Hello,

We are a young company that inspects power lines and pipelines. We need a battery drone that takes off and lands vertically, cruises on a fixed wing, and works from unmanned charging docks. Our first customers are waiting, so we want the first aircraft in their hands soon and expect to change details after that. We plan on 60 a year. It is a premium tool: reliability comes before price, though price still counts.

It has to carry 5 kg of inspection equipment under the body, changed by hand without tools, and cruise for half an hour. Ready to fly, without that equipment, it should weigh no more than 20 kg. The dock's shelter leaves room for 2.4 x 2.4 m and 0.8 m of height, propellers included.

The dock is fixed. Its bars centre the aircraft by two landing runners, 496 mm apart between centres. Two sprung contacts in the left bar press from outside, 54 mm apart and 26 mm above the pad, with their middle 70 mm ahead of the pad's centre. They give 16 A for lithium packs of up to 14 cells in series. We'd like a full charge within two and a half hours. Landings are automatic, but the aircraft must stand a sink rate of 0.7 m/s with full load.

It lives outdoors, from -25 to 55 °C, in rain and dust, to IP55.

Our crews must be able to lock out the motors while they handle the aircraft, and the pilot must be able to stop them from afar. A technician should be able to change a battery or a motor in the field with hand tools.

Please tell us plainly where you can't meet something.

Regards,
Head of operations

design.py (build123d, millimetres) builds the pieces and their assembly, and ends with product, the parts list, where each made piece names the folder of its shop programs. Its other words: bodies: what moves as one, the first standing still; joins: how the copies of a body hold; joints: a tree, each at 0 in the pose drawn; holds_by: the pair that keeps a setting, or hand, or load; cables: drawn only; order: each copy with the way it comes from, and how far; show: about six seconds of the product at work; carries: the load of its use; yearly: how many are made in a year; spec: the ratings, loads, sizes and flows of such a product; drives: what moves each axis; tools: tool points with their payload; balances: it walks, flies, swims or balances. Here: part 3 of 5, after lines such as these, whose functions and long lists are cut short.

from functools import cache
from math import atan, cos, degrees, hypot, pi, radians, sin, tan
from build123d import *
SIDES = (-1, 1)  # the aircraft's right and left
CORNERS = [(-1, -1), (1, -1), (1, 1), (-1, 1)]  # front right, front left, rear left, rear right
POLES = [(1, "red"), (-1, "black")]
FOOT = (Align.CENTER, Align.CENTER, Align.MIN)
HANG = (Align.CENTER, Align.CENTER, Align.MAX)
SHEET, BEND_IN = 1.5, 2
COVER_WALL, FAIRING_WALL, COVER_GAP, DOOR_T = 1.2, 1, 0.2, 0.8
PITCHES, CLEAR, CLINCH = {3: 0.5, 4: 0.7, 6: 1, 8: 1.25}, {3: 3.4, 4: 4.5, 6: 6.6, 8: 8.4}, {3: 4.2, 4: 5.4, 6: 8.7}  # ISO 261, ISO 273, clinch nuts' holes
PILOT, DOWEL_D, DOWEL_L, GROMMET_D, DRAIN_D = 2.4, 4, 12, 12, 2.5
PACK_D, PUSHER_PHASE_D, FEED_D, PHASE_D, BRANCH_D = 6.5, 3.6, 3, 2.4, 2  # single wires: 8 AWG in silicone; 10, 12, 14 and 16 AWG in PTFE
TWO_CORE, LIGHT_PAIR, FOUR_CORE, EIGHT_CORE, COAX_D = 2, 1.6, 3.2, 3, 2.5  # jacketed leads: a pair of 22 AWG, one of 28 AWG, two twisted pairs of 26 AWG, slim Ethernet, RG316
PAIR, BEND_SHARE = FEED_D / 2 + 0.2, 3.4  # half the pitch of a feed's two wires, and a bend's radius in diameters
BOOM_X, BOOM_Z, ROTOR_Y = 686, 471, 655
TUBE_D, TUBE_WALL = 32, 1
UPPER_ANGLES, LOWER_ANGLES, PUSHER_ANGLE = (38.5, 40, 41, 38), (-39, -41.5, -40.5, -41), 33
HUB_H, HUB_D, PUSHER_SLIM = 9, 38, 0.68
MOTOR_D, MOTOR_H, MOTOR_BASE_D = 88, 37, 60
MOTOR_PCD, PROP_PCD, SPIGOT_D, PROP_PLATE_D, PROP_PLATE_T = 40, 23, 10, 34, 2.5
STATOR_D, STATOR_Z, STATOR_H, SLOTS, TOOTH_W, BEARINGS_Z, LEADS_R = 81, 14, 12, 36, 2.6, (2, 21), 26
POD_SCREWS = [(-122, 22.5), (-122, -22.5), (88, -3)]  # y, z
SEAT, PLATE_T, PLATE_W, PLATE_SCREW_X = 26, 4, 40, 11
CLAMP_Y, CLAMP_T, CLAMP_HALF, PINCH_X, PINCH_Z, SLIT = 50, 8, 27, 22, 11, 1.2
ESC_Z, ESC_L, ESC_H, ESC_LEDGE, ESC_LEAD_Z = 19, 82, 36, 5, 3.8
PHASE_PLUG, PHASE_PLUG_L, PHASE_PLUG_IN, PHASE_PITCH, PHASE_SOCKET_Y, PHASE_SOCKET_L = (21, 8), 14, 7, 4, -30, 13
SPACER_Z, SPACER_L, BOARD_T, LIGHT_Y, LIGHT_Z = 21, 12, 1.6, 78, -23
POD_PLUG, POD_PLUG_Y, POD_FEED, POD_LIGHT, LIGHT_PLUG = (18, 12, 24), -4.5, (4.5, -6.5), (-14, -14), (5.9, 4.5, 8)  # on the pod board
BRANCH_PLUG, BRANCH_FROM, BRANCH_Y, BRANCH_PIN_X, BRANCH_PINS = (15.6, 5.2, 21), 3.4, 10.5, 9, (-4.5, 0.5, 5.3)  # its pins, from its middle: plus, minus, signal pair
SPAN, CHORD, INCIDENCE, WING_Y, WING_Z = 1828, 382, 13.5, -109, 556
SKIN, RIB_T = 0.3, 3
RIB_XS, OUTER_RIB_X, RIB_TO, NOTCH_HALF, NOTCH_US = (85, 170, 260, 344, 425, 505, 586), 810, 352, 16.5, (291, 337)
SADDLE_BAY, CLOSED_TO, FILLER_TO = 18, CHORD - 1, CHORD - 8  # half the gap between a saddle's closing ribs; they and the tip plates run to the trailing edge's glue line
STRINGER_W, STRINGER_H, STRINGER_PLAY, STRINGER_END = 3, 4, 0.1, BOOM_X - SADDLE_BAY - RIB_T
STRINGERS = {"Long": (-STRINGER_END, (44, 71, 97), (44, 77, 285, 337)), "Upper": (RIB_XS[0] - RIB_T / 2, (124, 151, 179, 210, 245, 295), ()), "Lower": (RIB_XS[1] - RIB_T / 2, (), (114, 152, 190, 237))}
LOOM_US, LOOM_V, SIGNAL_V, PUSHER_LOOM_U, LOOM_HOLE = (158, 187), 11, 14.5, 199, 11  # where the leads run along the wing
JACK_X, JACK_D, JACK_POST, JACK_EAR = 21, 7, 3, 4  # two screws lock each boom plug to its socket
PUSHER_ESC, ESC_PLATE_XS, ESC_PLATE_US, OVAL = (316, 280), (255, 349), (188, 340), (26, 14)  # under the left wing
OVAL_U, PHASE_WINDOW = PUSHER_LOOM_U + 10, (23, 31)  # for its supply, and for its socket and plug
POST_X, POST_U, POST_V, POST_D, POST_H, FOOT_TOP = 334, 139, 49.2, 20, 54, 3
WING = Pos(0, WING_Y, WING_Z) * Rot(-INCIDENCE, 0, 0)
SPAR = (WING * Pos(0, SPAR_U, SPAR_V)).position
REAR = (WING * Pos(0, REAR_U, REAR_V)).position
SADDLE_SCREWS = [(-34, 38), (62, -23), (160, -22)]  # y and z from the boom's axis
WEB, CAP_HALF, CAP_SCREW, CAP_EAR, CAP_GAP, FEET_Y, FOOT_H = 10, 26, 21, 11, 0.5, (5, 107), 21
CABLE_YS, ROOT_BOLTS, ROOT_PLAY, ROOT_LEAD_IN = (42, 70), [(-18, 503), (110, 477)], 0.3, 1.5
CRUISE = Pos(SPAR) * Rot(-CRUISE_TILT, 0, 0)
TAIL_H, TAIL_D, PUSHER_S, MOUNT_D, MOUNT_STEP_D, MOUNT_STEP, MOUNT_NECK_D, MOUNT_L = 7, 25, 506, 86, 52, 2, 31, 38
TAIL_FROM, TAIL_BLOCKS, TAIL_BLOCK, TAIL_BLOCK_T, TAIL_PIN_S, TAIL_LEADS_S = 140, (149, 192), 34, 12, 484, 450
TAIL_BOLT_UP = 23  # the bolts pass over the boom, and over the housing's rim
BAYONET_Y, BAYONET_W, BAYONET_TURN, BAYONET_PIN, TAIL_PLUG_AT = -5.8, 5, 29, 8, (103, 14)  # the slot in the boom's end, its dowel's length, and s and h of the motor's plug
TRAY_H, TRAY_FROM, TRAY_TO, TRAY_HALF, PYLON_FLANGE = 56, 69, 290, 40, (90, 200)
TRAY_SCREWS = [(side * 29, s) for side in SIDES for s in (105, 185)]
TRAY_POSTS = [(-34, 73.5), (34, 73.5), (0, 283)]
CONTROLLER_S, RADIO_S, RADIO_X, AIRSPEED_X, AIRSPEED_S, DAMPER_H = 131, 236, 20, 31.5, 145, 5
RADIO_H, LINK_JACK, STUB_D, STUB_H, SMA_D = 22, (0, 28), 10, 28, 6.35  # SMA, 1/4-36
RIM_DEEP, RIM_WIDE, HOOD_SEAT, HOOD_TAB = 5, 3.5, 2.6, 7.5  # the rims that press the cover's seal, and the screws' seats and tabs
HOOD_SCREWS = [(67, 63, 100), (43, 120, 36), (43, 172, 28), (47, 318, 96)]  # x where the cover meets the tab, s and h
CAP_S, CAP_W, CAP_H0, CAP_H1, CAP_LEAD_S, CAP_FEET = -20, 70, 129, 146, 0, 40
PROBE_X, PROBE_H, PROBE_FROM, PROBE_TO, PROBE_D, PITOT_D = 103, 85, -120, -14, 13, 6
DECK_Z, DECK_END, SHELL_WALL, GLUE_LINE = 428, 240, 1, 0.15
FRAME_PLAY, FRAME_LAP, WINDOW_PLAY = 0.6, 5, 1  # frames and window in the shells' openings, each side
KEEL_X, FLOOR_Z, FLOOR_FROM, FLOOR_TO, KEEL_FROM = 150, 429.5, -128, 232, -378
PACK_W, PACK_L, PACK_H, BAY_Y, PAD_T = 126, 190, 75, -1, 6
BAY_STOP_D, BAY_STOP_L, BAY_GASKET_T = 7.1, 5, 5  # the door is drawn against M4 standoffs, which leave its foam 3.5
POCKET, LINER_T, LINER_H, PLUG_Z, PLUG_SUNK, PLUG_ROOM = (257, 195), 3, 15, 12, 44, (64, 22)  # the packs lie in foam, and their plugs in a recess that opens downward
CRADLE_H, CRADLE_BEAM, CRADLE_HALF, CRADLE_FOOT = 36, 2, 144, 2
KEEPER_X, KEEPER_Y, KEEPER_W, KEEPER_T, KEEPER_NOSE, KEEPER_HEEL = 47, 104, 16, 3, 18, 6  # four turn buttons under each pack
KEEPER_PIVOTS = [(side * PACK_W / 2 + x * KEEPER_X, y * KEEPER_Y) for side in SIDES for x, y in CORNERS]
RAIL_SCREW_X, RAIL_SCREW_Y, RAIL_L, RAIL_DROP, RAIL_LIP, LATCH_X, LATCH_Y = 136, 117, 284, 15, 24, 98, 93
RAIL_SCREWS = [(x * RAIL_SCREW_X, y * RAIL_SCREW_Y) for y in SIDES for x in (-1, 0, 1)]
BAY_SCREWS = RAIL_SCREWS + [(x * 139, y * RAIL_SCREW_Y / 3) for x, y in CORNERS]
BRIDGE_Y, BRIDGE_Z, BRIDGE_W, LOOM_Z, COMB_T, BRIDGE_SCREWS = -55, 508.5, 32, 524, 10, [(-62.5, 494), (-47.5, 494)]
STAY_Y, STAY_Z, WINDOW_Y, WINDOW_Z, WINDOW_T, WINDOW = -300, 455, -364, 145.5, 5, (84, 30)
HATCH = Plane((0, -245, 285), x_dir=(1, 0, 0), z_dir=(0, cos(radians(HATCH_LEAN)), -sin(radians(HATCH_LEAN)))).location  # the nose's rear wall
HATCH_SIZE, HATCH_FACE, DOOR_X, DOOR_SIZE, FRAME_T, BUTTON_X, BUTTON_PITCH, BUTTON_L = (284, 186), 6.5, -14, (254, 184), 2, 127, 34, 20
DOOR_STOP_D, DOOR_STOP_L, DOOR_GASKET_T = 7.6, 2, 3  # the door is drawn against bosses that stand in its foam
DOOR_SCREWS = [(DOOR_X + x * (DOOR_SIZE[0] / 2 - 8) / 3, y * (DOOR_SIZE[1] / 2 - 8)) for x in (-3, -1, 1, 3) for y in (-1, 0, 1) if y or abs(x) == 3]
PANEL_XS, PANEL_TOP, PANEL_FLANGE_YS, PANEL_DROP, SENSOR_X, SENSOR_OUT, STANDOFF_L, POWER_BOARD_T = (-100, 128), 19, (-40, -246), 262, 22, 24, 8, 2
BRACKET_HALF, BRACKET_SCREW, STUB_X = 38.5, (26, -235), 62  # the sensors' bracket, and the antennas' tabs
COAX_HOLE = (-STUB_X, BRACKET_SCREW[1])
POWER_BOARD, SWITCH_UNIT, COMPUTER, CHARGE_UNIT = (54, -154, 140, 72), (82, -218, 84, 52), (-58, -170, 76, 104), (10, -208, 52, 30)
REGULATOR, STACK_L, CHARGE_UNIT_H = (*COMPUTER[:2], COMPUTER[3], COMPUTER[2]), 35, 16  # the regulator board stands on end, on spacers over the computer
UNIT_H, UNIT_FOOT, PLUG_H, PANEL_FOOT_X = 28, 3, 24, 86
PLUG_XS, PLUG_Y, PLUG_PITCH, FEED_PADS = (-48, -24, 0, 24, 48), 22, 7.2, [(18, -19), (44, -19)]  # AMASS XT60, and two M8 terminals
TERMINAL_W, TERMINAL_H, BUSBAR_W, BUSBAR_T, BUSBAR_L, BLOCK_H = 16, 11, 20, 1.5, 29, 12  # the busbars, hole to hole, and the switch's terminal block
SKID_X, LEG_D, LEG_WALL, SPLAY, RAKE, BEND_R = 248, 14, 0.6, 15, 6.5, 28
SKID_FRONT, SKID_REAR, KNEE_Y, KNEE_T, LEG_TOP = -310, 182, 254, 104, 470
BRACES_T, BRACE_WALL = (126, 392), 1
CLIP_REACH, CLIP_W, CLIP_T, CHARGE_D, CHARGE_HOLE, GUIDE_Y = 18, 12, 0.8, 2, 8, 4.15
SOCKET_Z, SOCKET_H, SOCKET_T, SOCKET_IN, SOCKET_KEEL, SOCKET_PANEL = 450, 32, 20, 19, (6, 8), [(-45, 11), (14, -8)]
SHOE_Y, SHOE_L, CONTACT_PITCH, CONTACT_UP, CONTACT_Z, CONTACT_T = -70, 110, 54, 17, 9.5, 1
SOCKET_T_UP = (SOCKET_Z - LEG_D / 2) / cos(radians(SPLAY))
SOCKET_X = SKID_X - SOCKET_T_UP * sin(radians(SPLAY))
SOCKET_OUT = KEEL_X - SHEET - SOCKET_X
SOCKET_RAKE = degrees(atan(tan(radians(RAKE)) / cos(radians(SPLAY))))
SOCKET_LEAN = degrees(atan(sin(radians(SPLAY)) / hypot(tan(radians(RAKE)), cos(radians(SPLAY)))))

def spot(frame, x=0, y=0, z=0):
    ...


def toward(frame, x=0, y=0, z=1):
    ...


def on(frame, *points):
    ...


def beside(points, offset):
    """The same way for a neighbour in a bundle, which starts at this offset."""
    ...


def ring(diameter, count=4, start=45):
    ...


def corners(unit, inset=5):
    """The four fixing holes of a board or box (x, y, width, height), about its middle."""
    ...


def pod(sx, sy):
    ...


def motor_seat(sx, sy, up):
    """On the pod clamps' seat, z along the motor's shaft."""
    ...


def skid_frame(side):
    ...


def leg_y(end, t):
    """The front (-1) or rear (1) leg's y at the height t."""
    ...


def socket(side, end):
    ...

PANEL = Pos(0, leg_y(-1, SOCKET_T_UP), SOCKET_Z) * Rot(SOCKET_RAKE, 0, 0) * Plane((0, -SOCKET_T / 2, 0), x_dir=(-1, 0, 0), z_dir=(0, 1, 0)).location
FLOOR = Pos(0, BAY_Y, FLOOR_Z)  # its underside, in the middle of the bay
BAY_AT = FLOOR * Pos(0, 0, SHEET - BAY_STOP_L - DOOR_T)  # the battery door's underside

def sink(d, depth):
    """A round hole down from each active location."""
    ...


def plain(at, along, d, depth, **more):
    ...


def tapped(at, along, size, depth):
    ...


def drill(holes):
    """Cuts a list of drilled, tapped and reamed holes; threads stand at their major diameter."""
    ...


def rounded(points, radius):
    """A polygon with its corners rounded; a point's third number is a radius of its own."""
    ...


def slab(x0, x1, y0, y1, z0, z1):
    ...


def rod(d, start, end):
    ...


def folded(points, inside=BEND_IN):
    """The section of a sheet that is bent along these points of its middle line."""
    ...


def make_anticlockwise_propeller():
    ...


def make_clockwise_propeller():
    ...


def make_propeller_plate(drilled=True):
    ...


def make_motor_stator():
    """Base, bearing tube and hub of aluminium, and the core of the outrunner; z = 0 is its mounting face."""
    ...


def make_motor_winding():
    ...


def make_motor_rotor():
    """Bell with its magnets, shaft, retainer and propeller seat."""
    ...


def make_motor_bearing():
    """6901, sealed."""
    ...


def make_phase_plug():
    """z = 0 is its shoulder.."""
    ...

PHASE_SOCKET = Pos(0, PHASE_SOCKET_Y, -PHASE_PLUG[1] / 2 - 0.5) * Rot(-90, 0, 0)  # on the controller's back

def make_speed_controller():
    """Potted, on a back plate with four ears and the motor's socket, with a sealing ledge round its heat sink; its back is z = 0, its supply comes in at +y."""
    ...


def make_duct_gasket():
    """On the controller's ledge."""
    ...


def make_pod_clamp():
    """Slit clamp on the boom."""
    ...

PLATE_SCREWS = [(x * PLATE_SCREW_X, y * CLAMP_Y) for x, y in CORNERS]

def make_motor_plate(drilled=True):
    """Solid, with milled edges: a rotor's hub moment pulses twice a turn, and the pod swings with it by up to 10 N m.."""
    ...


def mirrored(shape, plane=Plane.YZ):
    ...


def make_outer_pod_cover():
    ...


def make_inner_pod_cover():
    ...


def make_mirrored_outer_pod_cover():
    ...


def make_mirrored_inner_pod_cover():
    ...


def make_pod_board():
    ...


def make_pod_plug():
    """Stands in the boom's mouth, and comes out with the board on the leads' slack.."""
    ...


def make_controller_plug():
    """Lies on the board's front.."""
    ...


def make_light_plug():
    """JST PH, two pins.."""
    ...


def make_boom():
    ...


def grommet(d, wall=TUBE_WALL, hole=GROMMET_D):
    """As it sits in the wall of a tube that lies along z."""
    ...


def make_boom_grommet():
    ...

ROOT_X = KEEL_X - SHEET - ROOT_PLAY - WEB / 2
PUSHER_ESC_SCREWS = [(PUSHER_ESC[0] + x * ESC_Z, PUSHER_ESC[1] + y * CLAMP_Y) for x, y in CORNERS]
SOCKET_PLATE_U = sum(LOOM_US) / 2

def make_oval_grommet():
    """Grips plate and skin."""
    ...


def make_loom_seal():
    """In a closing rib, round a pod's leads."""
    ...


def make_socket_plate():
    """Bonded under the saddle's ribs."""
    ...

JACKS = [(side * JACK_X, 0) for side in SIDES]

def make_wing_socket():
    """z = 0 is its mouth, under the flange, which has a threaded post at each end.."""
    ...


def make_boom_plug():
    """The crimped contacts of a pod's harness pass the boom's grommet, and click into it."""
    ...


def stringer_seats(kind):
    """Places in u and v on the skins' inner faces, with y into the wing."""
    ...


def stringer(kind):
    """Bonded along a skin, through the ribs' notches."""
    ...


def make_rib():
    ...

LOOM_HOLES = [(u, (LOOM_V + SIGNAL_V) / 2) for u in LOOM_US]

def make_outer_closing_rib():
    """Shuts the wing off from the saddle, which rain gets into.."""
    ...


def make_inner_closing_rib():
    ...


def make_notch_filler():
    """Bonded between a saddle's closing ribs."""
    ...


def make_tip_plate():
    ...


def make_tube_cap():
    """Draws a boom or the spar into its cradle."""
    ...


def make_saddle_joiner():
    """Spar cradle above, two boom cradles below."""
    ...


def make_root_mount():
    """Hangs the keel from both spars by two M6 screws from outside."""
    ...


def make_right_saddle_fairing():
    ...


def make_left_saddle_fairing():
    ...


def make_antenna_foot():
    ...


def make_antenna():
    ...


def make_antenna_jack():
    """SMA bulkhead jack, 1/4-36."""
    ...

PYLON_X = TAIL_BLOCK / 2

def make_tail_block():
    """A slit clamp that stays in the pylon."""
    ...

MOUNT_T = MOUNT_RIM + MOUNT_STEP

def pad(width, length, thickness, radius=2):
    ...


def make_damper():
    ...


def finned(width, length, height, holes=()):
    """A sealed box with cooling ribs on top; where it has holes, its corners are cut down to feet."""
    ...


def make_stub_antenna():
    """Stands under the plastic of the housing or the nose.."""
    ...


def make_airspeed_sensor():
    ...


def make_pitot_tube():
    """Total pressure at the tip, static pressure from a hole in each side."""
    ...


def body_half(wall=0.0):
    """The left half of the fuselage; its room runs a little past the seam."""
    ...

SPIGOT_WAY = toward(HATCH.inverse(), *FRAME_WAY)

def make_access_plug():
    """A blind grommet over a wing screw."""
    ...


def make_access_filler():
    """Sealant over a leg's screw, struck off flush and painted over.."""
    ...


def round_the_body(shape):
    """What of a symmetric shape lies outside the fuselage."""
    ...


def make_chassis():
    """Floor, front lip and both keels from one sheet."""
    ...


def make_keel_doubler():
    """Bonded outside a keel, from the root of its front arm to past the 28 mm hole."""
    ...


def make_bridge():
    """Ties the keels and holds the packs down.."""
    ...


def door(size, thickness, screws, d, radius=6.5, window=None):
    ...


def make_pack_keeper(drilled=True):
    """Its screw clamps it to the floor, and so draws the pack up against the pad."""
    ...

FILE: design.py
def make_battery_liner():
    """Foam tape round the cradle's wall, which takes up the packs' scatter and swelling.."""
    with BuildPart() as liner:
        with BuildSketch(Plane.XY.offset(CRADLE_H - LINER_H)):
            RectangleRounded(*POCKET, 3)
            RectangleRounded(POCKET[0] - 2 * LINER_T, POCKET[1] - 2 * LINER_T, 1, mode=Mode.SUBTRACT)
        extrude(amount=LINER_H)
    return liner.part


def make_battery_pack():
    """Its plug lies in a recess underneath, where a hand pulls it before the pack is let down."""
    mouth = PLUG_SUNK - PACK_L / 2
    with BuildPart() as pack:
        add(pad(PACK_W - 0.1, PACK_L, PACK_H, 5))
        chamfer(pack.edges().group_by(Axis.Z)[-1], 2)
        add([slab(-PLUG_ROOM[0] / 2, PLUG_ROOM[0] / 2, -PACK_L / 2, mouth, 0, PLUG_ROOM[1]), slab(-15, 15, mouth, mouth + 10, PLUG_Z - 7, PLUG_Z + 7)], mode=Mode.SUBTRACT)
    return pack.part


def make_battery_plug():
    with BuildPart() as plug:
        Box(30.03, 10, 14.03, align=(Align.CENTER, Align.MIN, Align.CENTER))
        with BuildSketch(Plane.XZ):
            RectangleRounded(32, 16, 4)
        extrude(amount=24)
    return plug.part


def make_cargo_rail():
    """A Z rail, bonded under the battery door and screwed to the floor with it."""
    web, lip = RAIL_SCREW_Y - 9.5, SHEET / 2 - RAIL_DROP
    with BuildPart() as rail:
        extrude(Plane.YZ * folded([(RAIL_SCREW_Y + 6.5, -SHEET / 2), (web, -SHEET / 2), (web, lip), (web - RAIL_LIP, lip)]), RAIL_L / 2, both=True)
        for side in SIDES:  # the web runs out toward the end screws
            ends = [(LATCH_X + 10, -RAIL_DROP - 1), (LATCH_X + 10, 4 - RAIL_DROP), (RAIL_L / 2, -6.5), (RAIL_L / 2, -RAIL_DROP - 1)]
            extrude(Plane.XZ * rounded([(side * x, z) for x, z in ends], 0), RAIL_SCREW_Y, dir=(0, 1, 0), mode=Mode.SUBTRACT)
        with Locations(*[(x, y) for x, y in RAIL_SCREWS if y > 0]):
            sink(CLEAR[4], SHEET)
        with Locations(*[(side * LATCH_X, LATCH_Y, SHEET - RAIL_DROP) for side in SIDES]):
            sink(CLINCH[6], SHEET)
    return rail.part


def make_latch_body():
    """Index plunger, M6; z = 0 is its shoulder."""
    with BuildPart() as body:
        Cylinder(3, 5.4, align=FOOT)
        with BuildSketch():
            RegularPolygon(4, 6, major_radius=False)
        extrude(amount=-10)
        Cylinder(1.55, 30, mode=Mode.SUBTRACT)
    return body.part


def make_latch_pin():
    with BuildPart() as pin:
        revolve(Plane.XZ * rounded([(0, 11), (1, 11), (1.5, 10.5), (1.5, -10), (4, -10), (4, -15), (7, -18), (7, -21, 2), (0, -21)], 0))
    return pin.part


def make_door_frame():
    """Its flange is bonded on the nose's rear wall."""
    with BuildPart() as frame:
        with BuildSketch(Plane.XY.offset(HATCH_FACE)):
            RectangleRounded(HATCH_SIZE[0] + 2 * FRAME_LAP, HATCH_SIZE[1] + 2 * FRAME_LAP, 16)
        flange = extrude(amount=-9, mode=Mode.PRIVATE)
        add(HATCH.inverse() * round_the_body(HATCH * flange))
        for inset, start, mode in ((FRAME_PLAY, HATCH_FACE - 1, Mode.ADD), (FRAME_PLAY + 2, HATCH_FACE - FRAME_T, Mode.SUBTRACT)):
            with BuildSketch(Plane(SPIGOT_WAY * start / SPIGOT_WAY.Z)):
                RectangleRounded(HATCH_SIZE[0] - 2 * inset, HATCH_SIZE[1] - 2 * inset, 12 - inset)
            extrude(amount=-13, dir=SPIGOT_WAY, mode=mode)
        with Locations(*[(x, y, HATCH_FACE + DOOR_STOP_L) for x, y in DOOR_SCREWS]):
            Cylinder(DOOR_STOP_D / 2, 8, align=HANG)
            sink(4, 6)
        with BuildSketch(Plane((DOOR_X, 0, HATCH_FACE))):
            RectangleRounded(DOOR_SIZE[0] - 30, DOOR_SIZE[1] - 30, 4)
        extrude(amount=-3, mode=Mode.SUBTRACT)
        with Locations(*[(BUTTON_X, k * BUTTON_PITCH, HATCH_FACE) for k in (-1, 0, 1)]):
            sink(12.2, FRAME_T)
    return frame.part


def make_nose_door():
    return door(DOOR_SIZE, DOOR_T, [(x - DOOR_X, y) for x, y in DOOR_SCREWS], CLEAR[3], 10)


def make_door_gasket():
    return door(DOOR_SIZE, DOOR_GASKET_T, [(x - DOOR_X, y) for x, y in DOOR_SCREWS], DOOR_STOP_D + 0.2, 10, (DOOR_SIZE[0] - 30, DOOR_SIZE[1] - 30))


def make_window():
    return pad(WINDOW[0] - 2 * WINDOW_PLAY, WINDOW[1] - 2 * WINDOW_PLAY, WINDOW_T, 8 - WINDOW_PLAY)


def make_window_bead():
    """Sealant that beds the pane in its opening.."""
    with BuildPart() as bead:
        add(pad(*WINDOW, WINDOW_T, 8))
        add(make_window(), mode=Mode.SUBTRACT)
    return bead.part


PANEL_SCREWS = [(side * (SOCKET_X + x), z) for side in SIDES for x, z in SOCKET_PANEL]

SENSOR_SCREWS = [(side * SENSOR_X + x, -SENSOR_OUT) for side in SIDES for x in (-11, 11)]
BRACKET_SCREWS = [(side * BRACKET_SCREW[0], BRACKET_SCREW[1]) for side in SIDES]


def on_panel(unit):
    return [(unit[0] + x, unit[1] + y) for x, y in corners(unit)]


def make_panel_grommet():
    r = GROMMET_D / 2
    return turned([(r - 1, 1), (r + 1, 1), (r + 1, 0), (r, 0), (r, -SHEET), (r + 1, -SHEET), (r + 1, -SHEET - 1), (r - 1, -SHEET - 1)])


def make_equipment_panel():
    """Ties the front leg sockets together and carries the nose's electronics."""
    bar, low, (top, foot), mid = KEEL_X - SHEET - 0.5, SHEET + BEND_IN - PANEL_DROP, PANEL_FLANGE_YS, -SHEET / 2
    edge = lambda side, x: [(side * p[0], *p[1:]) for p in [(STUB_X - 9, foot), (STUB_X - 9, low, 0), (STUB_X + 9, low, 0), (STUB_X + 9, low + 3, 1.5), (x - 3, low + 3), (x - 3, foot, 1.5), (x, foot, 0), (x, top, 0),
                                                            (x - 3, top, 1.5), (x - 3, top + 8), (x + 8, -16), (bar, -16), (bar, PANEL_TOP, 0)]]
    with BuildPart() as panel:
        with BuildSketch():
            add(rounded(edge(1, PANEL_XS[1]) + edge(-1, -PANEL_XS[0])[::-1], 4))
            for unit in (POWER_BOARD, SWITCH_UNIT, CHARGE_UNIT):
                with Locations(unit[:2]):
                    RectangleRounded(unit[2] - 24, unit[3] - 12, 8, mode=Mode.SUBTRACT)
            with Locations((sum(PANEL_XS) / 2, -72)):
                with GridLocations(108, 0, 2, 1):
                    RectangleRounded(98, 76, 12, mode=Mode.SUBTRACT)
            nuts = [point for unit in (POWER_BOARD, SWITCH_UNIT, COMPUTER, CHARGE_UNIT) for point in on_panel(unit)] + BRACKET_SCREWS
            for d, points in ((CLEAR[4], PANEL_SCREWS), (CLINCH[3], nuts), (GROMMET_D, [COAX_HOLE])):
                with Locations(*points):
                    Circle(d / 2, mode=Mode.SUBTRACT)
        extrude(amount=-SHEET)
        for side, x in zip(SIDES, PANEL_XS):
            extrude(Plane.XZ.offset(-top) * folded([(x - side, mid), (x + side * (BEND_IN - mid), mid), (x + side * (BEND_IN - mid), -12)]), top - foot, dir=(0, -1, 0))
            with Locations((side * STUB_X, 0)):
                add(extrude(Plane.YZ * folded([(low + 1, mid), (-mid - PANEL_DROP, mid), (-mid - PANEL_DROP, -SENSOR_OUT - 9)]), 9, both=True, mode=Mode.PRIVATE))
                add(rod(CLEAR[6], (0, -PANEL_DROP, -SENSOR_OUT), (0, low, -SENSOR_OUT)), mode=Mode.SUBTRACT)
        extrude(Plane.YZ * folded([(PANEL_TOP - 1, mid), (PANEL_TOP + BEND_IN - mid, mid), (PANEL_TOP + BEND_IN - mid, -12)]), bar, both=True)
    return panel.part


def make_sensor_bracket():
    """Reaches forward under the panel, and holds camera and rangefinder over the window."""
    shelf = SHEET / 2 - PANEL_DROP
    with BuildPart() as bracket:
        extrude(Plane.YZ * folded([(BRACKET_SCREW[1] + 6, SHEET / 2), (shelf, SHEET / 2), (shelf, -SENSOR_OUT - 8)]), BRACKET_HALF, both=True)
        add([rod(CLEAR[3], (x, shelf - 1, z), (x, shelf + 1, z)) for x, z in SENSOR_SCREWS], mode=Mode.SUBTRACT)
        with Locations(*[(x, y, SHEET) for x, y in BRACKET_SCREWS]):
            sink(CLEAR[3], SHEET)
    return bracket.part


@cache
def make_left_panel_foot():
    """Bonded to the belly and to the panel's lower end, against a hand that pushes a plug home.."""
    with BuildPart() as foot:
        with BuildSketch(Plane(PANEL * Pos(-PANEL_FOOT_X, -PANEL_DROP, 0) * Plane.YZ.location)):
            add(rounded([(28, -SHEET, 0), (28, -4.5), (-50, -24), (-50, 14), (4, 4.5), (4, -SHEET, 0)], 1))
            add(rounded([(-6, -4), (-28, -11), (-28, 4)], 2), mode=Mode.SUBTRACT)
        extrude(amount=6, both=True)
        add(body_half(SHELL_WALL), mode=Mode.INTERSECT)
    return foot.part


def make_right_panel_foot():
    return mirrored(make_left_panel_foot())


TERMINAL_PINS, TERMINAL_PIN_D = [(2.54 * (i - 2.5), 2.54 * (j - 2.5)) for i in range(6) for j in range(6)], 1.5  # of a press-fit terminal


def make_power_board():
    with BuildPart() as board:
        add(door(POWER_BOARD[2:], POWER_BOARD_T, corners(POWER_BOARD), 3.2, 3))
        with Locations(*[(x + side * PLUG_PITCH / 2, PLUG_Y, POWER_BOARD_T) for x in PLUG_XS for side in SIDES]):
            sink(4.5, POWER_BOARD_T)
        with Locations(*[(x + dx, y + dy, POWER_BOARD_T) for x, y in FEED_PADS for dx, dy in TERMINAL_PINS]):
            sink(TERMINAL_PIN_D, POWER_BOARD_T)
    return board.part


def make_regulator_board():
    return door(REGULATOR[2:], BOARD_T, corners(REGULATOR), 3.2, 3)


def make_power_plug():
    """XT60, socket and plug together; two cut corners at its minus pole key it."""
    with BuildPart() as plug:
        with BuildSketch():
            Polygon((7.8, 4.1), (-5.2, 4.1), (-7.8, 1.5), (-7.8, -1.5), (-5.2, -4.1), (7.8, -4.1), align=None)
        extrude(amount=PLUG_H)
    return plug.part


def make_power_terminal():
    """Pressed into the power board."""
    with BuildPart() as terminal:
        Box(TERMINAL_W, TERMINAL_W, TERMINAL_H, align=FOOT)
        with Locations((0, 0, TERMINAL_H)):
            sink(8, TERMINAL_H - 1)
        with BuildSketch():
            with Locations(*TERMINAL_PINS):
                Circle(TERMINAL_PIN_D / 2 + 0.01)
        extrude(amount=-POWER_BOARD_T - 1)
    return terminal.part


def make_busbar():
    """30 mm2 of tinned copper from the switch to the power board."""
    with BuildPart() as bar:
        with BuildSketch():
            RectangleRounded(BUSBAR_W, BUSBAR_L + TERMINAL_W + 2, 3)
            with Locations((0, BUSBAR_L / 2)):
                Circle(CLEAR[8] / 2, mode=Mode.SUBTRACT)
            with Locations((0, -BUSBAR_L / 2)):
                SlotCenterToCenter(2, CLEAR[8], rotation=90, mode=Mode.SUBTRACT)
        extrude(amount=BUSBAR_T)
    return bar.part


BOARD_Z = STANDOFF_L - SHEET
BUSBAR_Z = BOARD_Z + POWER_BOARD_T + TERMINAL_H
OUTLETS = [(POWER_BOARD[0] + x - SWITCH_UNIT[0], POWER_BOARD[1] + y - BUSBAR_L - SWITCH_UNIT[1]) for x, y in FEED_PADS]  # on the switch


def block_room(height):
    (left, y), (right, _) = OUTLETS
    return slab(left - BUSBAR_W / 2 - 3, right + BUSBAR_W / 2 + 3, y - 13, SWITCH_UNIT[3] / 2, BUSBAR_Z - BLOCK_H, height)


def make_power_switch():
    with BuildPart() as unit:
        add(finned(*SWITCH_UNIT[2:], UNIT_H, corners(SWITCH_UNIT)))
        add(block_room(UNIT_H), mode=Mode.SUBTRACT)
    return unit.part


def make_switch_terminals():
    """The switch's outlet: two M8 terminals in an insulating block, with a barrier between them."""
    (left, y), (right, _) = OUTLETS
    with BuildPart() as block:
        add([block_room(BUSBAR_Z), slab((left + right) / 2 - 1, (left + right) / 2 + 1, y - 13, SWITCH_UNIT[3] / 2, BUSBAR_Z, UNIT_H)])
        with Locations(*[(*at, BUSBAR_Z) for at in OUTLETS]):
            sink(8, TERMINAL_H - 1)
    return block.part


def make_charge_diode():
    """Lets current in from the dock and none out, so that the skid's contacts are dead off the dock."""
    return finned(*CHARGE_UNIT[2:], CHARGE_UNIT_H, corners(CHARGE_UNIT))


def make_computer():
    return finned(*COMPUTER[2:], UNIT_H, corners(COMPUTER))


def sensor(lenses):
    """Looks along +z; two M3 holes in its back."""
    with BuildPart() as unit:
        add(pad(36, 26, 18, 3))
        for x, d in lenses:
            add(rod(d, (x, 0, 18), (x, 0, 27)))
        for x in (-11, 11):
            add(rod(3, (x, 0, 0), (x, 0, 8)), mode=Mode.SUBTRACT)
    return unit.part


def make_landing_camera():
    return sensor([(0, 16)])


def make_rangefinder():
    return sensor([(-8, 12), (8, 12)])


# ---------------------------------------------------------------- Landing gear

def socket_profile(front=False):
    top, (x, z) = SOCKET_H / 2, SOCKET_PANEL[0]
    inboard = [(x - 5, top), (x - 5, z - 5), (-SOCKET_IN, z - 5, 3.2)] if front else [(-SOCKET_IN, top)]
    return rounded([(SOCKET_OUT, top), *inboard, (-SOCKET_IN, -6), (-9, -top), (SOCKET_OUT - 3, -top, 0), (SOCKET_OUT, 3 - top, 0)], 2)


LEG_WAY = (-sin(radians(SOCKET_LEAN)), 0, cos(radians(SOCKET_LEAN)))
SOCKET_BORE, SOCKET_SLIT_TO = LEG_D + 0.08, 11
SOCKET_HOLES = [*[tapped((SOCKET_OUT, side * SOCKET_KEEL[0], SOCKET_KEEL[1]), (-1, 0, 0), 4, 9.5) for side in SIDES], plain((SOCKET_OUT, 0, 0), (-1, 0, 0), CLEAR[4], SOCKET_OUT),
                plain((-SOCKET_IN, 0, 0), (1, 0, 0), 3.3, SOCKET_IN, tap=4, tap_depth=16)]


def socket_block(front):
    with BuildPart() as block:
        extrude(Plane.XZ * socket_profile(front), SOCKET_T / 2, both=True)
        add(rod(SOCKET_BORE, Vector(LEG_WAY) * -30, Vector(LEG_WAY) * 30), mode=Mode.SUBTRACT)
        drill(SOCKET_HOLES)
    return block.part


def make_leg_socket():
    """For the rear legs: x outboard, the leg slants through it, and the cross screw, from outside the keel, draws its slit shut.."""
    with BuildPart() as block:
        add(socket_block(False))
        add(Rot(0, -SOCKET_LEAN, 0) * slab(-SLIT / 2, SLIT / 2, -SOCKET_T, SOCKET_T, -SOCKET_H, SOCKET_SLIT_TO), mode=Mode.SUBTRACT)
    return block.part


def make_front_socket():
    """An unbraced leg brings up to 105 N m: the bore is closed all round, and an arm passes the moment to the panel.."""
    with BuildPart() as block:
        add(socket_block(True))
        add([rod(4, (x, -SOCKET_T, z), (x, SOCKET_T, z)) for x, z in SOCKET_PANEL], mode=Mode.SUBTRACT)
    return block.part


SKID_PATH = [(leg_y(-1, LEG_TOP), LEG_TOP), (SKID_FRONT, 0), (SKID_REAR, 0), (KNEE_Y, KNEE_T), (leg_y(1, LEG_TOP), LEG_TOP)]


def brace(t):
    """A brace's middle, with z along its bolts."""
    at = spot(skid_frame(1), leg_y(1, t), t)
    return Pos(0, at.Y, at.Z) * Rot(90 + SOCKET_RAKE, 0, 0)


def brace_half(t):
    """From a brace's middle to its bolt."""
    return spot(skid_frame(1), 0, t).X - CLIP_REACH / cos(radians(SOCKET_LEAN))


def skid_holes(side):
    """For the socket screws; the left runner lets the charging wires in."""
    frames = [skid_frame(side).inverse() * socket(side, end) for end in SIDES]
    holes = [plain(spot(frame, -9), toward(frame, 1, 0, 0), CLEAR[4], 20) for frame in frames]
    return holes + [plain((SHOE_Y, LEG_D / 2, 0), (0, -1, 0), CHARGE_HOLE, 7)] * (side > 0)


def skid(side):
    with BuildPart() as frame:
        with BuildLine() as path:
            FilletPolyline(*SKID_PATH, radius=BEND_R)
        with BuildSketch(Plane(path.line @ 0, z_dir=path.line % 0)):
            Circle(LEG_D / 2)
            Circle(LEG_D / 2 - LEG_WALL, mode=Mode.SUBTRACT)
        sweep()
        drill(skid_holes(side))
    return frame.part


def make_right_skid():
    return skid(-1)


def make_left_skid():
    return skid(1)


def make_skid_grommet():
    return grommet(LEG_D, LEG_WALL, CHARGE_HOLE)


GUIDE_TOP = (LEG_TOP - SOCKET_T_UP) / cos(radians(RAKE))


def make_wire_guide():
    """In the top of the left front leg: each charging wire passes the leg's screw in a walled channel. z = 0 is on the screw.."""
    r, screw_way = LEG_D / 2 - LEG_WALL - 0.15, toward(Rot(0, SOCKET_LEAN, 0), 1, 0, 0)
    with BuildPart() as guide:
        add(turned([(0, -10), (r - 0.3, -10), (r, -9.2), (r, GUIDE_TOP), (LEG_D / 2 - 0.2, GUIDE_TOP), (LEG_D / 2 - 0.2, GUIDE_TOP + 2), (0, GUIDE_TOP + 2)]))
        add(rod(4.4, screw_way * -10, screw_way * 10), mode=Mode.SUBTRACT)
        with BuildSketch(Plane.XY.offset(-10)):
            with Locations(*[(0, side * GUIDE_Y) for side in SIDES]):
                Circle(CHARGE_D / 2 + 0.15)
        extrude(amount=GUIDE_TOP + 12, mode=Mode.SUBTRACT)
    return guide.part


def make_brace_clip():
    """A band round the leg, which its bolt draws tight on the brace's flat."""
    with BuildPart() as clip:
        with BuildSketch(Plane.XZ):
            for grow, mode in ((CLIP_T, Mode.ADD), (0, Mode.SUBTRACT)):
                with Locations((CLIP_REACH, 0)):
                    Circle(LEG_D / 2 + grow, mode=mode)
                    Rectangle(CLIP_REACH + CLIP_W / 2, 2 * (BRACE_WALL + grow), align=(Align.MAX, Align.CENTER), mode=mode)
        extrude(amount=CLIP_W / 2, both=True)
        Cylinder(CLEAR[4] / 2, LEG_D, mode=Mode.SUBTRACT)
    return clip.part


BRACE_FLAT, BRACE_END = 20, 7


def brace_tube(t):
    """A tube whose ends are pressed flat for their bolts."""
    end, width = brace_half(t) + BRACE_END, pi * (LEG_D - BRACE_WALL) / 2 + BRACE_WALL
    flat, round_again = end - BRACE_FLAT, end - BRACE_FLAT - 1.2 * LEG_D
    with BuildPart() as bar:
        with BuildSketch(Plane.YZ.offset(flat)):
            SlotOverall(width, 2 * BRACE_WALL)
        extrude(amount=BRACE_FLAT)
        for inset, mode in ((0, Mode.ADD), (BRACE_WALL, Mode.SUBTRACT)):
            for x, wide, high in ((round_again, LEG_D + 0.01, LEG_D), (flat, width, 2 * BRACE_WALL + inset / 50)):
                with BuildSketch(Plane.YZ.offset(x)):
                    SlotOverall(wide - 2 * inset, high - 2 * inset)
            loft(ruled=True, mode=mode)
        with BuildSketch(Plane.YZ):
            SlotOverall(LEG_D + 0.01, LEG_D)
            SlotOverall(LEG_D + 0.01 - 2 * BRACE_WALL, LEG_D - 2 * BRACE_WALL, mode=Mode.SUBTRACT)
        extrude(amount=round_again)
        add(rod(CLEAR[4], (end - BRACE_END, 0, -3), (end - BRACE_END, 0, 3)), mode=Mode.SUBTRACT)
        mirror(about=Plane.YZ)
    return bar.part


def make_lower_brace():
    return brace_tube(BRACES_T[0])


def make_upper_brace():
    return brace_tube(BRACES_T[1])


def make_charging_shoe():
    """Sits on the left runner (along x, y up)."""
    with BuildPart() as shoe:
        extrude(Plane.YZ * rounded([(0, -10), (30, -10, 5), (30, 10, 2), (0, 10)], 0), SHOE_L / 2, both=True)
        add(rod(LEG_D + 0.1, (-SHOE_L, 0, 0), (SHOE_L, 0, 0)), mode=Mode.SUBTRACT)
        add(slab(-48, 48, 0, 25, -6, 5), mode=Mode.SUBTRACT)
        for side in SIDES:
            with Locations((side * CONTACT_PITCH / 2, CONTACT_UP, CONTACT_Z)):
                add(pad(44.4, 18.4, 1), mode=Mode.SUBTRACT)
                sink(9, 6)
    return shoe.part


def make_charging_contact():
    return pad(44, 18, CONTACT_T)


# ---------------------------------------------------------------- Standard parts

def turned(points):
    with BuildPart() as part:
        revolve(Plane.XZ * rounded(points, 0))
    return part.part


@cache
def screw(kind, d, length):
    """ISO 7380 button, ISO 4762 cap, ISO 10642 countersunk and pan-head tapping screws; the shank points to -z."""
    wide, high, key = {("button", 3): (5.7, 1.65, 2), ("button", 4): (7.6, 2.2, 2.5), ("button", 6): (10.5, 3.3, 4), ("button", 8): (14, 4.4, 5), ("cap", 4): (7, 4, 3), ("sunk", 3): (6.72, 0, 2), ("sunk", 4): (8.96, 0, 2.5), ("tapping", 2.9): (5.5, 2.4, 2)}[kind, d]
    head = {"button": [(d / 2, 0), (wide / 2, 0), (wide / 2, 0.15 * high), (0.4 * wide, 0.7 * high), (0.24 * wide, high)], "cap": [(d / 2, 0), (wide / 2, 0), (wide / 2, high - 0.4), (wide / 2 - 0.4, high)],
            "sunk": [(d / 2, (d - wide) / 2), (wide / 2, 0)], "tapping": [(d / 2, 0), (wide / 2, 0), (wide / 2, 1.4), (1.8, high)]}[kind]
    tip = [(0.3, -length), (d / 2, 2.3 - length)] if kind == "tapping" else [(0.39 * d, -length), (d / 2, 0.12 * d - length)]
    with BuildPart() as part:
        add(turned([(0, -length), *tip, *head, (0, high)]))
        with BuildSketch(Plane.XY.offset(high)):
            RegularPolygon(key / 2, 6, major_radius=False)
        extrude(amount=-0.6 * key, mode=Mode.SUBTRACT)
    return part.part


def hexagon(flats, height, bore, depth=None):
    with BuildPart() as part:
        with BuildSketch():
            RegularPolygon(flats / 2, 6, major_radius=False)
        extrude(amount=height)
        with Locations((0, 0, height)):
            sink(bore, depth or height)
    return part.part


def make_lock_nut():
    with BuildPart() as nut:
        add([hexagon(7, 3.2, 4), turned([(2, 3.2), (3.3, 3.2), (2.8, 5), (2, 5)])])
    return nut.part


def make_spacer(length=SPACER_L):
    with BuildPart() as spacer:
        add(hexagon(5.5, length, 3, 8))
        Cylinder(1.5, 6, align=HANG)
    return spacer.part


def clinch_nut(d):
    wide, high = {3: (6.3, 1.5), 4: (7.9, 2), 6: (11, 4)}[d]
    return turned([(d / 2, -0.9), (CLINCH[d] / 2, -0.9), (CLINCH[d] / 2, 0), (wide / 2, 0), (wide / 2, high), (d / 2, high)])


def bush(outer, bore, start, end):
    return turned([(bore / 2, start), (outer / 2, start), (outer / 2, end), (bore / 2, end)])


def make_dowel(length=DOWEL_L):
    return turned([(0, 0), (1.6, 0), (2, 0.4), (2, length - 0.4), (1.6, length), (0, length)])


def make_navigation_light():
    with BuildPart() as lamp:
        revolve(Plane.XZ * rounded([(0, 0), (2.9, 0), (2.9, 1), (2.5, 1), (2.5, 8.6, 2.3), (0, 8.6)], 0))
        Box(3, 0.5, 4, align=HANG)
    return lamp.part


def make_push_button():
    """Sealed, for a 12 hole; z = 0 is the panel's face."""
    return turned([(0, -BUTTON_L), (4.5, -BUTTON_L), (4.5, -14), (6, -14), (6, 0), (7.5, 0), (7.5, 1), (6.5, 2), (4.5, 2), (4.5, 3.5), (0, 4)])


def make_payload_socket():
    """With its cap on, for a 12 hole; z = 0 is the panel's face."""
    return turned([(0, -BUTTON_L), (5, -BUTTON_L), (5, -14), (6, -14), (6, 0), (8, 0), (8, 2), (7, 2), (7, 9), (6, 10), (0, 10)])


def make_button_nut():
    return hexagon(14, 2.5, 12)


def make_jack_nut():
    return hexagon(8, FOOT_TOP - SHEET, SMA_D)


# ---------------------------------------------------------------- Where the copies stand

OVER = Rot(180, 0, 0)
LEFT, RIGHT = Rot(0, 90, 0), Rot(0, -90, 0)  # z turned to +x, and to -x
ALONG, ACROSS = Rot(-90, 0, 0), Plane.YZ.location  # z turned aft, and along the span


def sideways(side):
    return LEFT if side > 0 else RIGHT


def outboard(side):
    return Rot(0, 0, 90 - 90 * side)


def spread(frames, points, z=0, turn=Rot()):
    """A pattern of places on each of the frames."""
    return [frame * Pos(x, y, z) * turn for frame in frames for x, y in points]


# Rotors: the upper and lower one of each pod, then the pusher. up is -1 where the propeller's thrust points toward its motor
LIFTS = [(sx, sy, up) for sx, sy in CORNERS for up in (1, -1)]
ROTOR_NAMES = [f"{'front' if sy < 0 else 'rear'} {'right' if sx < 0 else 'left'} {'upper' if up > 0 else 'lower'}" for sx, sy, up in LIFTS] + ["pusher"]
UPS, HANDS = [up for *_, up in LIFTS] + [-1], [-sx * sy * up for sx, sy, up in LIFTS] + [-1]
BLADE_ANGLES = [angle for pair in zip(UPPER_ANGLES, LOWER_ANGLES) for angle in pair] + [90 + PUSHER_ANGLE]
TAIL = CRUISE * Pos(0, 0, TAIL_H) * ALONG
MOTOR_PLATES = [motor_seat(*lift) for lift in LIFTS]
STATORS = [plate * Pos(0, 0, PLATE_T) for plate in MOTOR_PLATES] + [TAIL * Pos(0, 0, PUSHER_S)]
BEARINGS = [stator * Pos(0, 0, z) for stator in STATORS for z in BEARINGS_Z]
ROTORS = [stator * Rot(0, 0, up * angle) for stator, up, angle in zip(STATORS, UPS, BLADE_ANGLES)]
PROPELLERS = [rotor * (Pos(0, 0, MOTOR_H) if up > 0 else Pos(0, 0, MOTOR_H + HUB_H) * Rot(0, 180, 0)) for rotor, up in zip(ROTORS, UPS)]
PROP_PLATES = [rotor * Pos(0, 0, MOTOR_H + HUB_H) for rotor in ROTORS]
PROP_SCREWS = spread(PROP_PLATES, ring(PROP_PCD), PROP_PLATE_T)
MOTOR_SCREWS = spread(STATORS[:-1], ring(MOTOR_PCD), -PLATE_T, OVER)
MOUNT_SCREWS = spread(STATORS[-1:], ring(MOTOR_PCD), -MOUNT_T, OVER)
SEAT_SCREWS = spread(MOTOR_PLATES, PLATE_SCREWS, PLATE_T)
BY_HAND = {hand: [k for k in range(len(LIFTS)) if HANDS[k] == hand] for hand in SIDES}

# Pods, each with y toward its nose
NOSES = [pod(sx, sy) * outboard(sy) for sx, sy in CORNERS]
POD_CLAMPS = [pod(sx, sy) * Pos(0, end * sy * CLAMP_Y, 0) * outboard(sx) for sx, sy in CORNERS for end in SIDES]
PINCH_SCREWS = [clamp * Pos(PINCH_X, 0, PINCH_Z) for clamp in POD_CLAMPS]
POD_DOWELS = [clamp * Pos(1 - CLAMP_HALF + DOWEL_L, 0, 0) * RIGHT for clamp in POD_CLAMPS[::2]]
PUSHER_ESC_AT = WING * Pos(*PUSHER_ESC, -SHEET) * OVER
ESCS = [nose * Pos(side * CLAMP_HALF, 0, 0) * sideways(side) for nose in NOSES for side in SIDES] + [PUSHER_ESC_AT]
DUCT_GASKETS = spread(ESCS[:-1], [(0, 0)], ESC_LEDGE)
ESC_SCREWS = [nose * Pos(side * (CLAMP_HALF + 1.5), end * CLAMP_Y, -ESC_Z) * sideways(side) for nose in NOSES for side, end in CORNERS]
POD_BOARD_Y = CLAMP_Y + CLAMP_T / 2 + SPACER_L + BOARD_T
SPACERS = [nose * Pos(0, CLAMP_Y + CLAMP_T / 2, side * SPACER_Z) * ALONG for nose in NOSES for side in SIDES]
POD_BOARDS = [nose * Pos(0, POD_BOARD_Y, 0) * Rot(90, 0, 0) for nose in NOSES]
POD_BOARD_SCREWS = [spacer * Pos(0, 0, SPACER_L + BOARD_T) for spacer in SPACERS]
POD_PLUGS = spread(POD_BOARDS, [(0, POD_PLUG_Y)], BOARD_T)
CONTROLLER_PLUGS = [board * Plane((side * BRANCH_FROM, BRANCH_Y, -BRANCH_PLUG[1] / 2), x_dir=(0, -side, 0), z_dir=(side, 0, 0)).location for board in POD_BOARDS for side in SIDES]
LIGHTS = [nose * Pos(0, LIGHT_Y, LIGHT_Z) * OVER for nose in NOSES]
POD_COVER_SCREWS = [nose * Pos(-3 * sx * sy, y, z) * sideways(-sx * sy) for nose, (sx, sy) in zip(NOSES, CORNERS) for y, z in POD_SCREWS]

# Wing and booms
RIBS = [WING * Pos(x - RIB_T / 2, 0, 0) * ACROSS for x in [side * x for x in (*RIB_XS, OUTER_RIB_X) for side in SIDES]]
TIP_PLATES = [WING * Pos(side * (SPAN - RIB_T) / 2 - RIB_T / 2, 0, 0) * ACROSS for side in SIDES]
INNER_RIBS, OUTER_RIBS = ([WING * Pos(side * (BOOM_X + way * (SADDLE_BAY + RIB_T / 2)) - RIB_T / 2, 0, 0) * ACROSS for side in SIDES] for way in SIDES)
LOOM_SEALS = spread(INNER_RIBS, LOOM_HOLES)
STRINGER_PLACES = {kind: [WING * Pos(x, 0, 0) * ACROSS * seat * Pos(-STRINGER_W / 2, STRINGER_H / 2) * LEFT for x in sorted({side * (start + STRINGER_END) / 2 for side in SIDES}) for seat in stringer_seats(kind)]
                   for kind, (start, *_) in STRINGERS.items()}
MAIN_SPAR, REAR_SPAR = Pos(SPAR) * ACROSS, Pos(REAR) * ACROSS
BOOMS = [Pos(side * BOOM_X, 0, BOOM_Z) * ALONG for side in SIDES]
SADDLES = [Pos(side * BOOM_X, 0, BOOM_Z) for side in SIDES]
TUBE_CAPS = [MAIN_SPAR * Pos(0, 0, side * x) for side in SIDES for x in (ROOT_X, BOOM_X)] + [boom * Pos(0, 0, y) for boom in BOOMS for y in FEET_Y]
CAP_SCREWS = spread(TUBE_CAPS, [(side * CAP_SCREW, CAP_EAR) for side in SIDES], 0, ALONG)
CAP_DOWELS = spread(TUBE_CAPS, [(0, TUBE_D / 2 + 3.5 - DOWEL_L)], 0, ALONG)
FAIRING_SCREWS = [saddle * Pos(3, y, z) * LEFT for saddle in SADDLES for y, z in SADDLE_SCREWS]
POSTS = [WING * Pos(side * POST_X, POST_U, POST_V) for side in SIDES]
WING_SCREWS = [Pos(side * KEEL_X, y, z) * sideways(side) for side in SIDES for y, z in ROOT_BOLTS]
SOCKET_PLATES = spread([WING], [(side * BOOM_X, SOCKET_PLATE_U) for side in SIDES], -SHEET)
WING_SOCKETS = spread([WING], [(sx * BOOM_X, LOOM_US[sy > 0]) for sx, sy in CORNERS], -2 * SHEET)
JACK_SCREWS = spread(WING_SOCKETS, JACKS, -JACK_POST - JACK_EAR, OVER)
OVAL_GROMMET = WING * Pos(PUSHER_ESC[0], OVAL_U, -SHEET) * Rot(0, 0, 90)
CONTROLLER_NUTS = spread([WING], PUSHER_ESC_SCREWS)
CONTROLLER_SCREWS = spread([WING], PUSHER_ESC_SCREWS, -SHEET - 1.5, OVER)

# Pylon, tail boom and housing
TAIL_BOLTS = [TAIL * Pos(-PYLON_X - SHEET, -TAIL_BOLT_UP, s) * RIGHT for s in TAIL_BLOCKS]
TAIL_NUTS = [bolt * Pos(0, 0, -2 * (PYLON_X + SHEET)) * OVER for bolt in TAIL_BOLTS]
TAIL_DOWELS = [TAIL * Pos(0, DOWEL_L - MOUNT_NECK_D / 2, TAIL_PIN_S) * Rot(90, 0, 0)]
BAYONET = TAIL * Pos(TAIL_BLOCK / 2 - BAYONET_PIN, 0, TAIL_BLOCKS[0]) * LEFT
TAIL_GROMMET = TAIL * Pos(0, 0, TAIL_LEADS_S) * Rot(0, 0, 180)
TAIL_SOCKET = CRUISE * Plane((PYLON_X + SHEET + PHASE_PLUG[1] / 2, *TAIL_PLUG_AT), x_dir=(0, 0, 1), z_dir=(0, -1, 0)).location
PHASE_PLUGS = [esc * PHASE_SOCKET for esc in ESCS] + [TAIL_SOCKET]
TRAY = CRUISE * Pos(0, 0, TRAY_H + SHEET)  # its upper face
PYLON_NUTS = spread([TRAY], TRAY_SCREWS, -2 * SHEET, OVER)
PYLON_SCREWS = spread([TRAY], TRAY_SCREWS)
POST_SCREWS = spread([TRAY], TRAY_POSTS)
HOOD_FIXINGS = [CRUISE * Pos(side * (x + HOOD_SEAT), s, h) * sideways(side) for side in SIDES for x, s, h in HOOD_SCREWS]
DAMPERS = spread([TRAY], [(x * 14, CONTROLLER_S + y * 38) for x, y in CORNERS])
CONTROLLER = TRAY * Pos(0, CONTROLLER_S, DAMPER_H)
RECEIVER, DATA_LINK = spread([TRAY], [(side * RADIO_X, RADIO_S) for side in SIDES])
AIRSPEEDS = spread([TRAY], [(side * AIRSPEED_X, AIRSPEED_S) for side in SIDES])
PITOTS = [CRUISE * Pos(side * PROBE_X, PROBE_FROM, PROBE_H) * ALONG for side in SIDES]
CAP = CRUISE * Pos(0, CAP_S, CAP_H0)

# Fuselage
BRIDGE_NUTS = [Pos(side * (KEEL_X - 2 * SHEET), y, z) * sideways(-side) for side in SIDES for y, z in BRIDGE_SCREWS]
BRIDGE_FIXINGS = [nut * Pos(0, 0, -2 * SHEET) * OVER for nut in BRIDGE_NUTS]
BAY_STOPS = spread([FLOOR], BAY_SCREWS, SHEET, OVER)
BAY_FIXINGS = spread([BAY_AT], RAIL_SCREWS, -SHEET, OVER) + spread([BAY_AT], BAY_SCREWS[len(RAIL_SCREWS):], 0, OVER)
PACKS = spread([FLOOR], [(side * PACK_W / 2, 0) for side in SIDES])
KEEPERS = [FLOOR * Pos(x, y, 0) * outboard(y / KEEPER_Y) * OVER for x, y in KEEPER_PIVOTS]
KEEPER_SCREWS = spread(KEEPERS, [(0, 0)], KEEPER_T)
KEEPER_NUTS = spread([FLOOR], KEEPER_PIVOTS, SHEET + CRADLE_FOOT)
PACK_PLUGS = [pack * Pos(0, PLUG_SUNK - PACK_L / 2, PLUG_Z) for pack in PACKS]
RAILS = [BAY_AT * outboard(end) for end in SIDES]
RAIL_NUTS = spread([BAY_AT], [(-LATCH_X, -LATCH_Y), (-LATCH_X, LATCH_Y), (LATCH_X, LATCH_Y)], -RAIL_DROP, OVER)
STOP_SCREWS = [nut * Pos(0, 0, 4) for nut in RAIL_NUTS[:2]]
LATCH = RAIL_NUTS[2] * Pos(0, 0, 4) * OVER
DOOR = HATCH * Pos(DOOR_X, 0, HATCH_FACE)

DOOR_INSERTS = spread([HATCH], DOOR_SCREWS, HATCH_FACE + DOOR_STOP_L)
DOOR_FIXINGS = [place * Pos(0, 0, DOOR_T) for place in DOOR_INSERTS]
PAYLOAD_SOCKET, SAFETY_BUTTON, MASTER_BUTTON = BUTTONS = spread([HATCH], [(BUTTON_X, k * BUTTON_PITCH) for k in (-1, 0, 1)], HATCH_FACE)
BUTTON_NUTS = spread(BUTTONS, [(0, 0)], -FRAME_T, OVER)

# The nose's equipment
POWER_AT, REGULATOR_AT = PANEL * Pos(*POWER_BOARD[:2], BOARD_Z), PANEL * Pos(*REGULATOR[:2], UNIT_FOOT + STACK_L) * Rot(0, 0, -90)
SWITCH_AT, COMPUTER_AT, DIODE_AT = spread([PANEL], [SWITCH_UNIT[:2], COMPUTER[:2], CHARGE_UNIT[:2]])
STANDOFFS = spread([PANEL], on_panel(POWER_BOARD), -SHEET)
STACK_SPACERS = spread([PANEL], on_panel(COMPUTER), UNIT_FOOT)
BOARD_SCREWS = spread([POWER_AT], corners(POWER_BOARD), POWER_BOARD_T) + spread([REGULATOR_AT], corners(REGULATOR), BOARD_T)
POWER_PLUGS = spread([POWER_AT], [(x, PLUG_Y) for x in PLUG_XS], POWER_BOARD_T)
POWER_TERMINALS = spread([POWER_AT], FEED_PADS, POWER_BOARD_T)
BUSBARS = spread(POWER_TERMINALS, [(0, -BUSBAR_L / 2)], TERMINAL_H)
BUSBAR_SCREWS = spread(BUSBARS, [(0, end * BUSBAR_L / 2) for end in SIDES], BUSBAR_T)
CAMERA, RANGEFINDER = (PANEL * Pos(side * SENSOR_X, -PANEL_DROP, -SENSOR_OUT) * Rot(90, 0, 0) for side in SIDES)
NOSE_JACKS = [PANEL * Pos(side * STUB_X, SHEET - PANEL_DROP, -SENSOR_OUT) * Rot(90, 0, 0) for side in SIDES]
JACK_NUTS = spread(NOSE_JACKS, [(0, 0)], SHEET)
CELLULAR_STUB, *LINK_STUBS = *spread(NOSE_JACKS, [(0, 0)], FOOT_TOP), DATA_LINK * Pos(*LINK_JACK, RADIO_H - 3)
UNIT_FIXINGS = on_panel(SWITCH_UNIT) + on_panel(CHARGE_UNIT)
PANEL_NUTS = spread([PANEL], UNIT_FIXINGS + on_panel(COMPUTER) + BRACKET_SCREWS, -SHEET, OVER)
UNIT_SCREWS = [PANEL * Pos(x, SHEET - PANEL_DROP, z) * ALONG for x, z in SENSOR_SCREWS] + spread([PANEL], BRACKET_SCREWS, SHEET) + spread([PANEL], UNIT_FIXINGS, UNIT_FOOT) + BOARD_SCREWS
PANEL_FIXINGS = spread([PANEL], PANEL_SCREWS, -SHEET, OVER)

# Landing gear
SOCKETS = [socket(side, end) * outboard(side) for side, end in CORNERS]
SOCKET_SCREWS = [block * Pos(SOCKET_OUT + SHEET, side * SOCKET_KEEL[0], SOCKET_KEEL[1]) * LEFT for block in SOCKETS for side in SIDES]
LEG_SCREWS = spread(SOCKETS, [(SOCKET_OUT + SHEET, 0)], 0, LEFT)
BRACE_CLIPS = [brace(t) * Pos(side * brace_half(t), 0, 0) * outboard(side) * Rot(0, 0, side * SOCKET_LEAN) for side in SIDES for t in BRACES_T]
BRACE_BOLTS = spread(BRACE_CLIPS, [(0, 0)], BRACE_WALL + CLIP_T)
BRACE_NUTS = spread(BRACE_CLIPS, [(0, 0)], -BRACE_WALL - CLIP_T, OVER)
DOWN_THE_LEG = {side: toward(skid_frame(side), sin(radians(RAKE)), -cos(radians(RAKE)), 0) for side in SIDES}
GUIDE = socket(1, -1) * Rot(0, -SOCKET_LEAN, 0)
SHOE = skid_frame(1) * Pos(SHOE_Y, 0, 0)
CONTACTS = spread([SHOE], [(side * CONTACT_PITCH / 2, CONTACT_UP) for side in SIDES], CONTACT_Z)


def pusher_supply():
    """Diameter, colour and points of the leads that come along the wing, and down through the oval grommet to the pusher's controller."""
    (x, u), v, lane = PUSHER_ESC, -SHEET - ESC_LEAD_Z, PUSHER_LOOM_U
    way = lambda dx, du, height: on(WING, (x - 60, lane + du, height), (x + dx, lane + du, height), (x + dx, lane + 17, v), (x + dx, u - ESC_L / 2, v))
    return [*[(FEED_D, colour, way(-pole * PAIR - 1.2, pole * PAIR, LOOM_V)) for pole, colour in POLES], (TWO_CORE, "grey", way(3.6, 0, SIGNAL_V))]


def tail_leads():
    """The pusher's three leads in a bundle: along the tail boom, out through its grommet, and through the mount."""
    middle = [(0, TAIL_FROM - 10, TAIL_H + 5), (0, TAIL_LEADS_S, TAIL_H + 5), (0, TAIL_LEADS_S, TAIL_H - LEADS_R), (0, PUSHER_S, TAIL_H - LEADS_R)]
    return [on(CRUISE, *beside(middle, (x, 0, h))) for x, h in ring(PUSHER_PHASE_D + 1, 3, 210)]


if __name__ == "__main__":
    stator, winding, bearing, rotor = make_motor_stator(), make_motor_winding(), make_motor_bearing(), make_motor_rotor()
    clockwise, anticlockwise, propeller_plate, motor_plate = make_clockwise_propeller(), make_anticlockwise_propeller(), make_propeller_plate(), make_motor_plate()
    pod_clamp, speed_controller, pod_board, spacer, light = make_pod_clamp(), make_speed_controller(), make_pod_board(), make_spacer(), make_navigation_light()
    outer_cover, inner_cover, mirrored_outer_cover, mirrored_inner_cover = make_outer_pod_cover(), make_inner_pod_cover(), make_mirrored_outer_pod_cover(), make_mirrored_inner_pod_cover()
    boom, rib, tip_plate, tube_cap, joiner, root_mount = make_boom(), make_rib(), make_tip_plate(), make_tube_cap(), make_saddle_joiner(), make_root_mount()
    right_fairing, left_fairing, antenna_foot, antenna, antenna_jack = make_right_saddle_fairing(), make_left_saddle_fairing(), make_antenna_foot(), make_antenna(), make_antenna_jack()
    tail_block, damper, pitot_tube, airspeed_sensor = make_tail_block(), make_damper(), make_pitot_tube(), make_airspeed_sensor()
    pack, pack_plug, cargo_rail, power_plug, leg_socket, contact = make_battery_pack(), make_battery_plug(), make_cargo_rail(), make_power_plug(), make_leg_socket(), make_charging_contact()
    m3, m4, tapping, dowel, lock_nut = screw("button", 3, 8), screw("button", 4, 10), screw("tapping", 2.9, 9.5), make_dowel(), make_lock_nut()
    m3_nut, m4_nut, m6_nut, standoff, insert = clinch_nut(3), clinch_nut(4), clinch_nut(6), bush(CLINCH[3], 3, 0, STANDOFF_L), bush(4, 3, -4, 0)
    bay_stop, brace_clip, boom_grommet, oval_grommet, access_plug = bush(BAY_STOP_D, 4, 0, BAY_STOP_L), make_brace_clip(), make_boom_grommet(), make_oval_grommet(), make_access_plug()
    access_filler, phase_plug, pod_plug, controller_plug, front_socket, keeper = make_access_filler(), make_phase_plug(), make_pod_plug(), make_controller_plug(), make_front_socket(), make_pack_keeper()
    light_plug, keel_doubler = make_light_plug(), make_keel_doubler()
    inner_rib, outer_rib, loom_seal, notch_filler = make_inner_closing_rib(), make_outer_closing_rib(), make_loom_seal(), make_notch_filler()
    long_stringer, upper_stringer, lower_stringer = map(stringer, STRINGERS)
    power_terminal, busbar, stack_spacer, stub_antenna, jack_nut = make_power_terminal(), make_busbar(), make_spacer(STACK_L), make_stub_antenna(), make_jack_nut()
    duct_gasket, socket_plate, wing_socket, boom_plug, button, button_nut = make_duct_gasket(), make_socket_plate(), make_wing_socket(), make_boom_plug(), make_push_button(), make_button_nut()
    assembly = Compound(children=[
        Pos() * make_chassis(),  # Chassis-1
        *[Pos(x, 0, 0) * keel_doubler for x in (-KEEL_X - SHEET, KEEL_X)],  # Keel doubler
        Pos(0, BRIDGE_Y, 0) * make_bridge(),  # Bridge-1
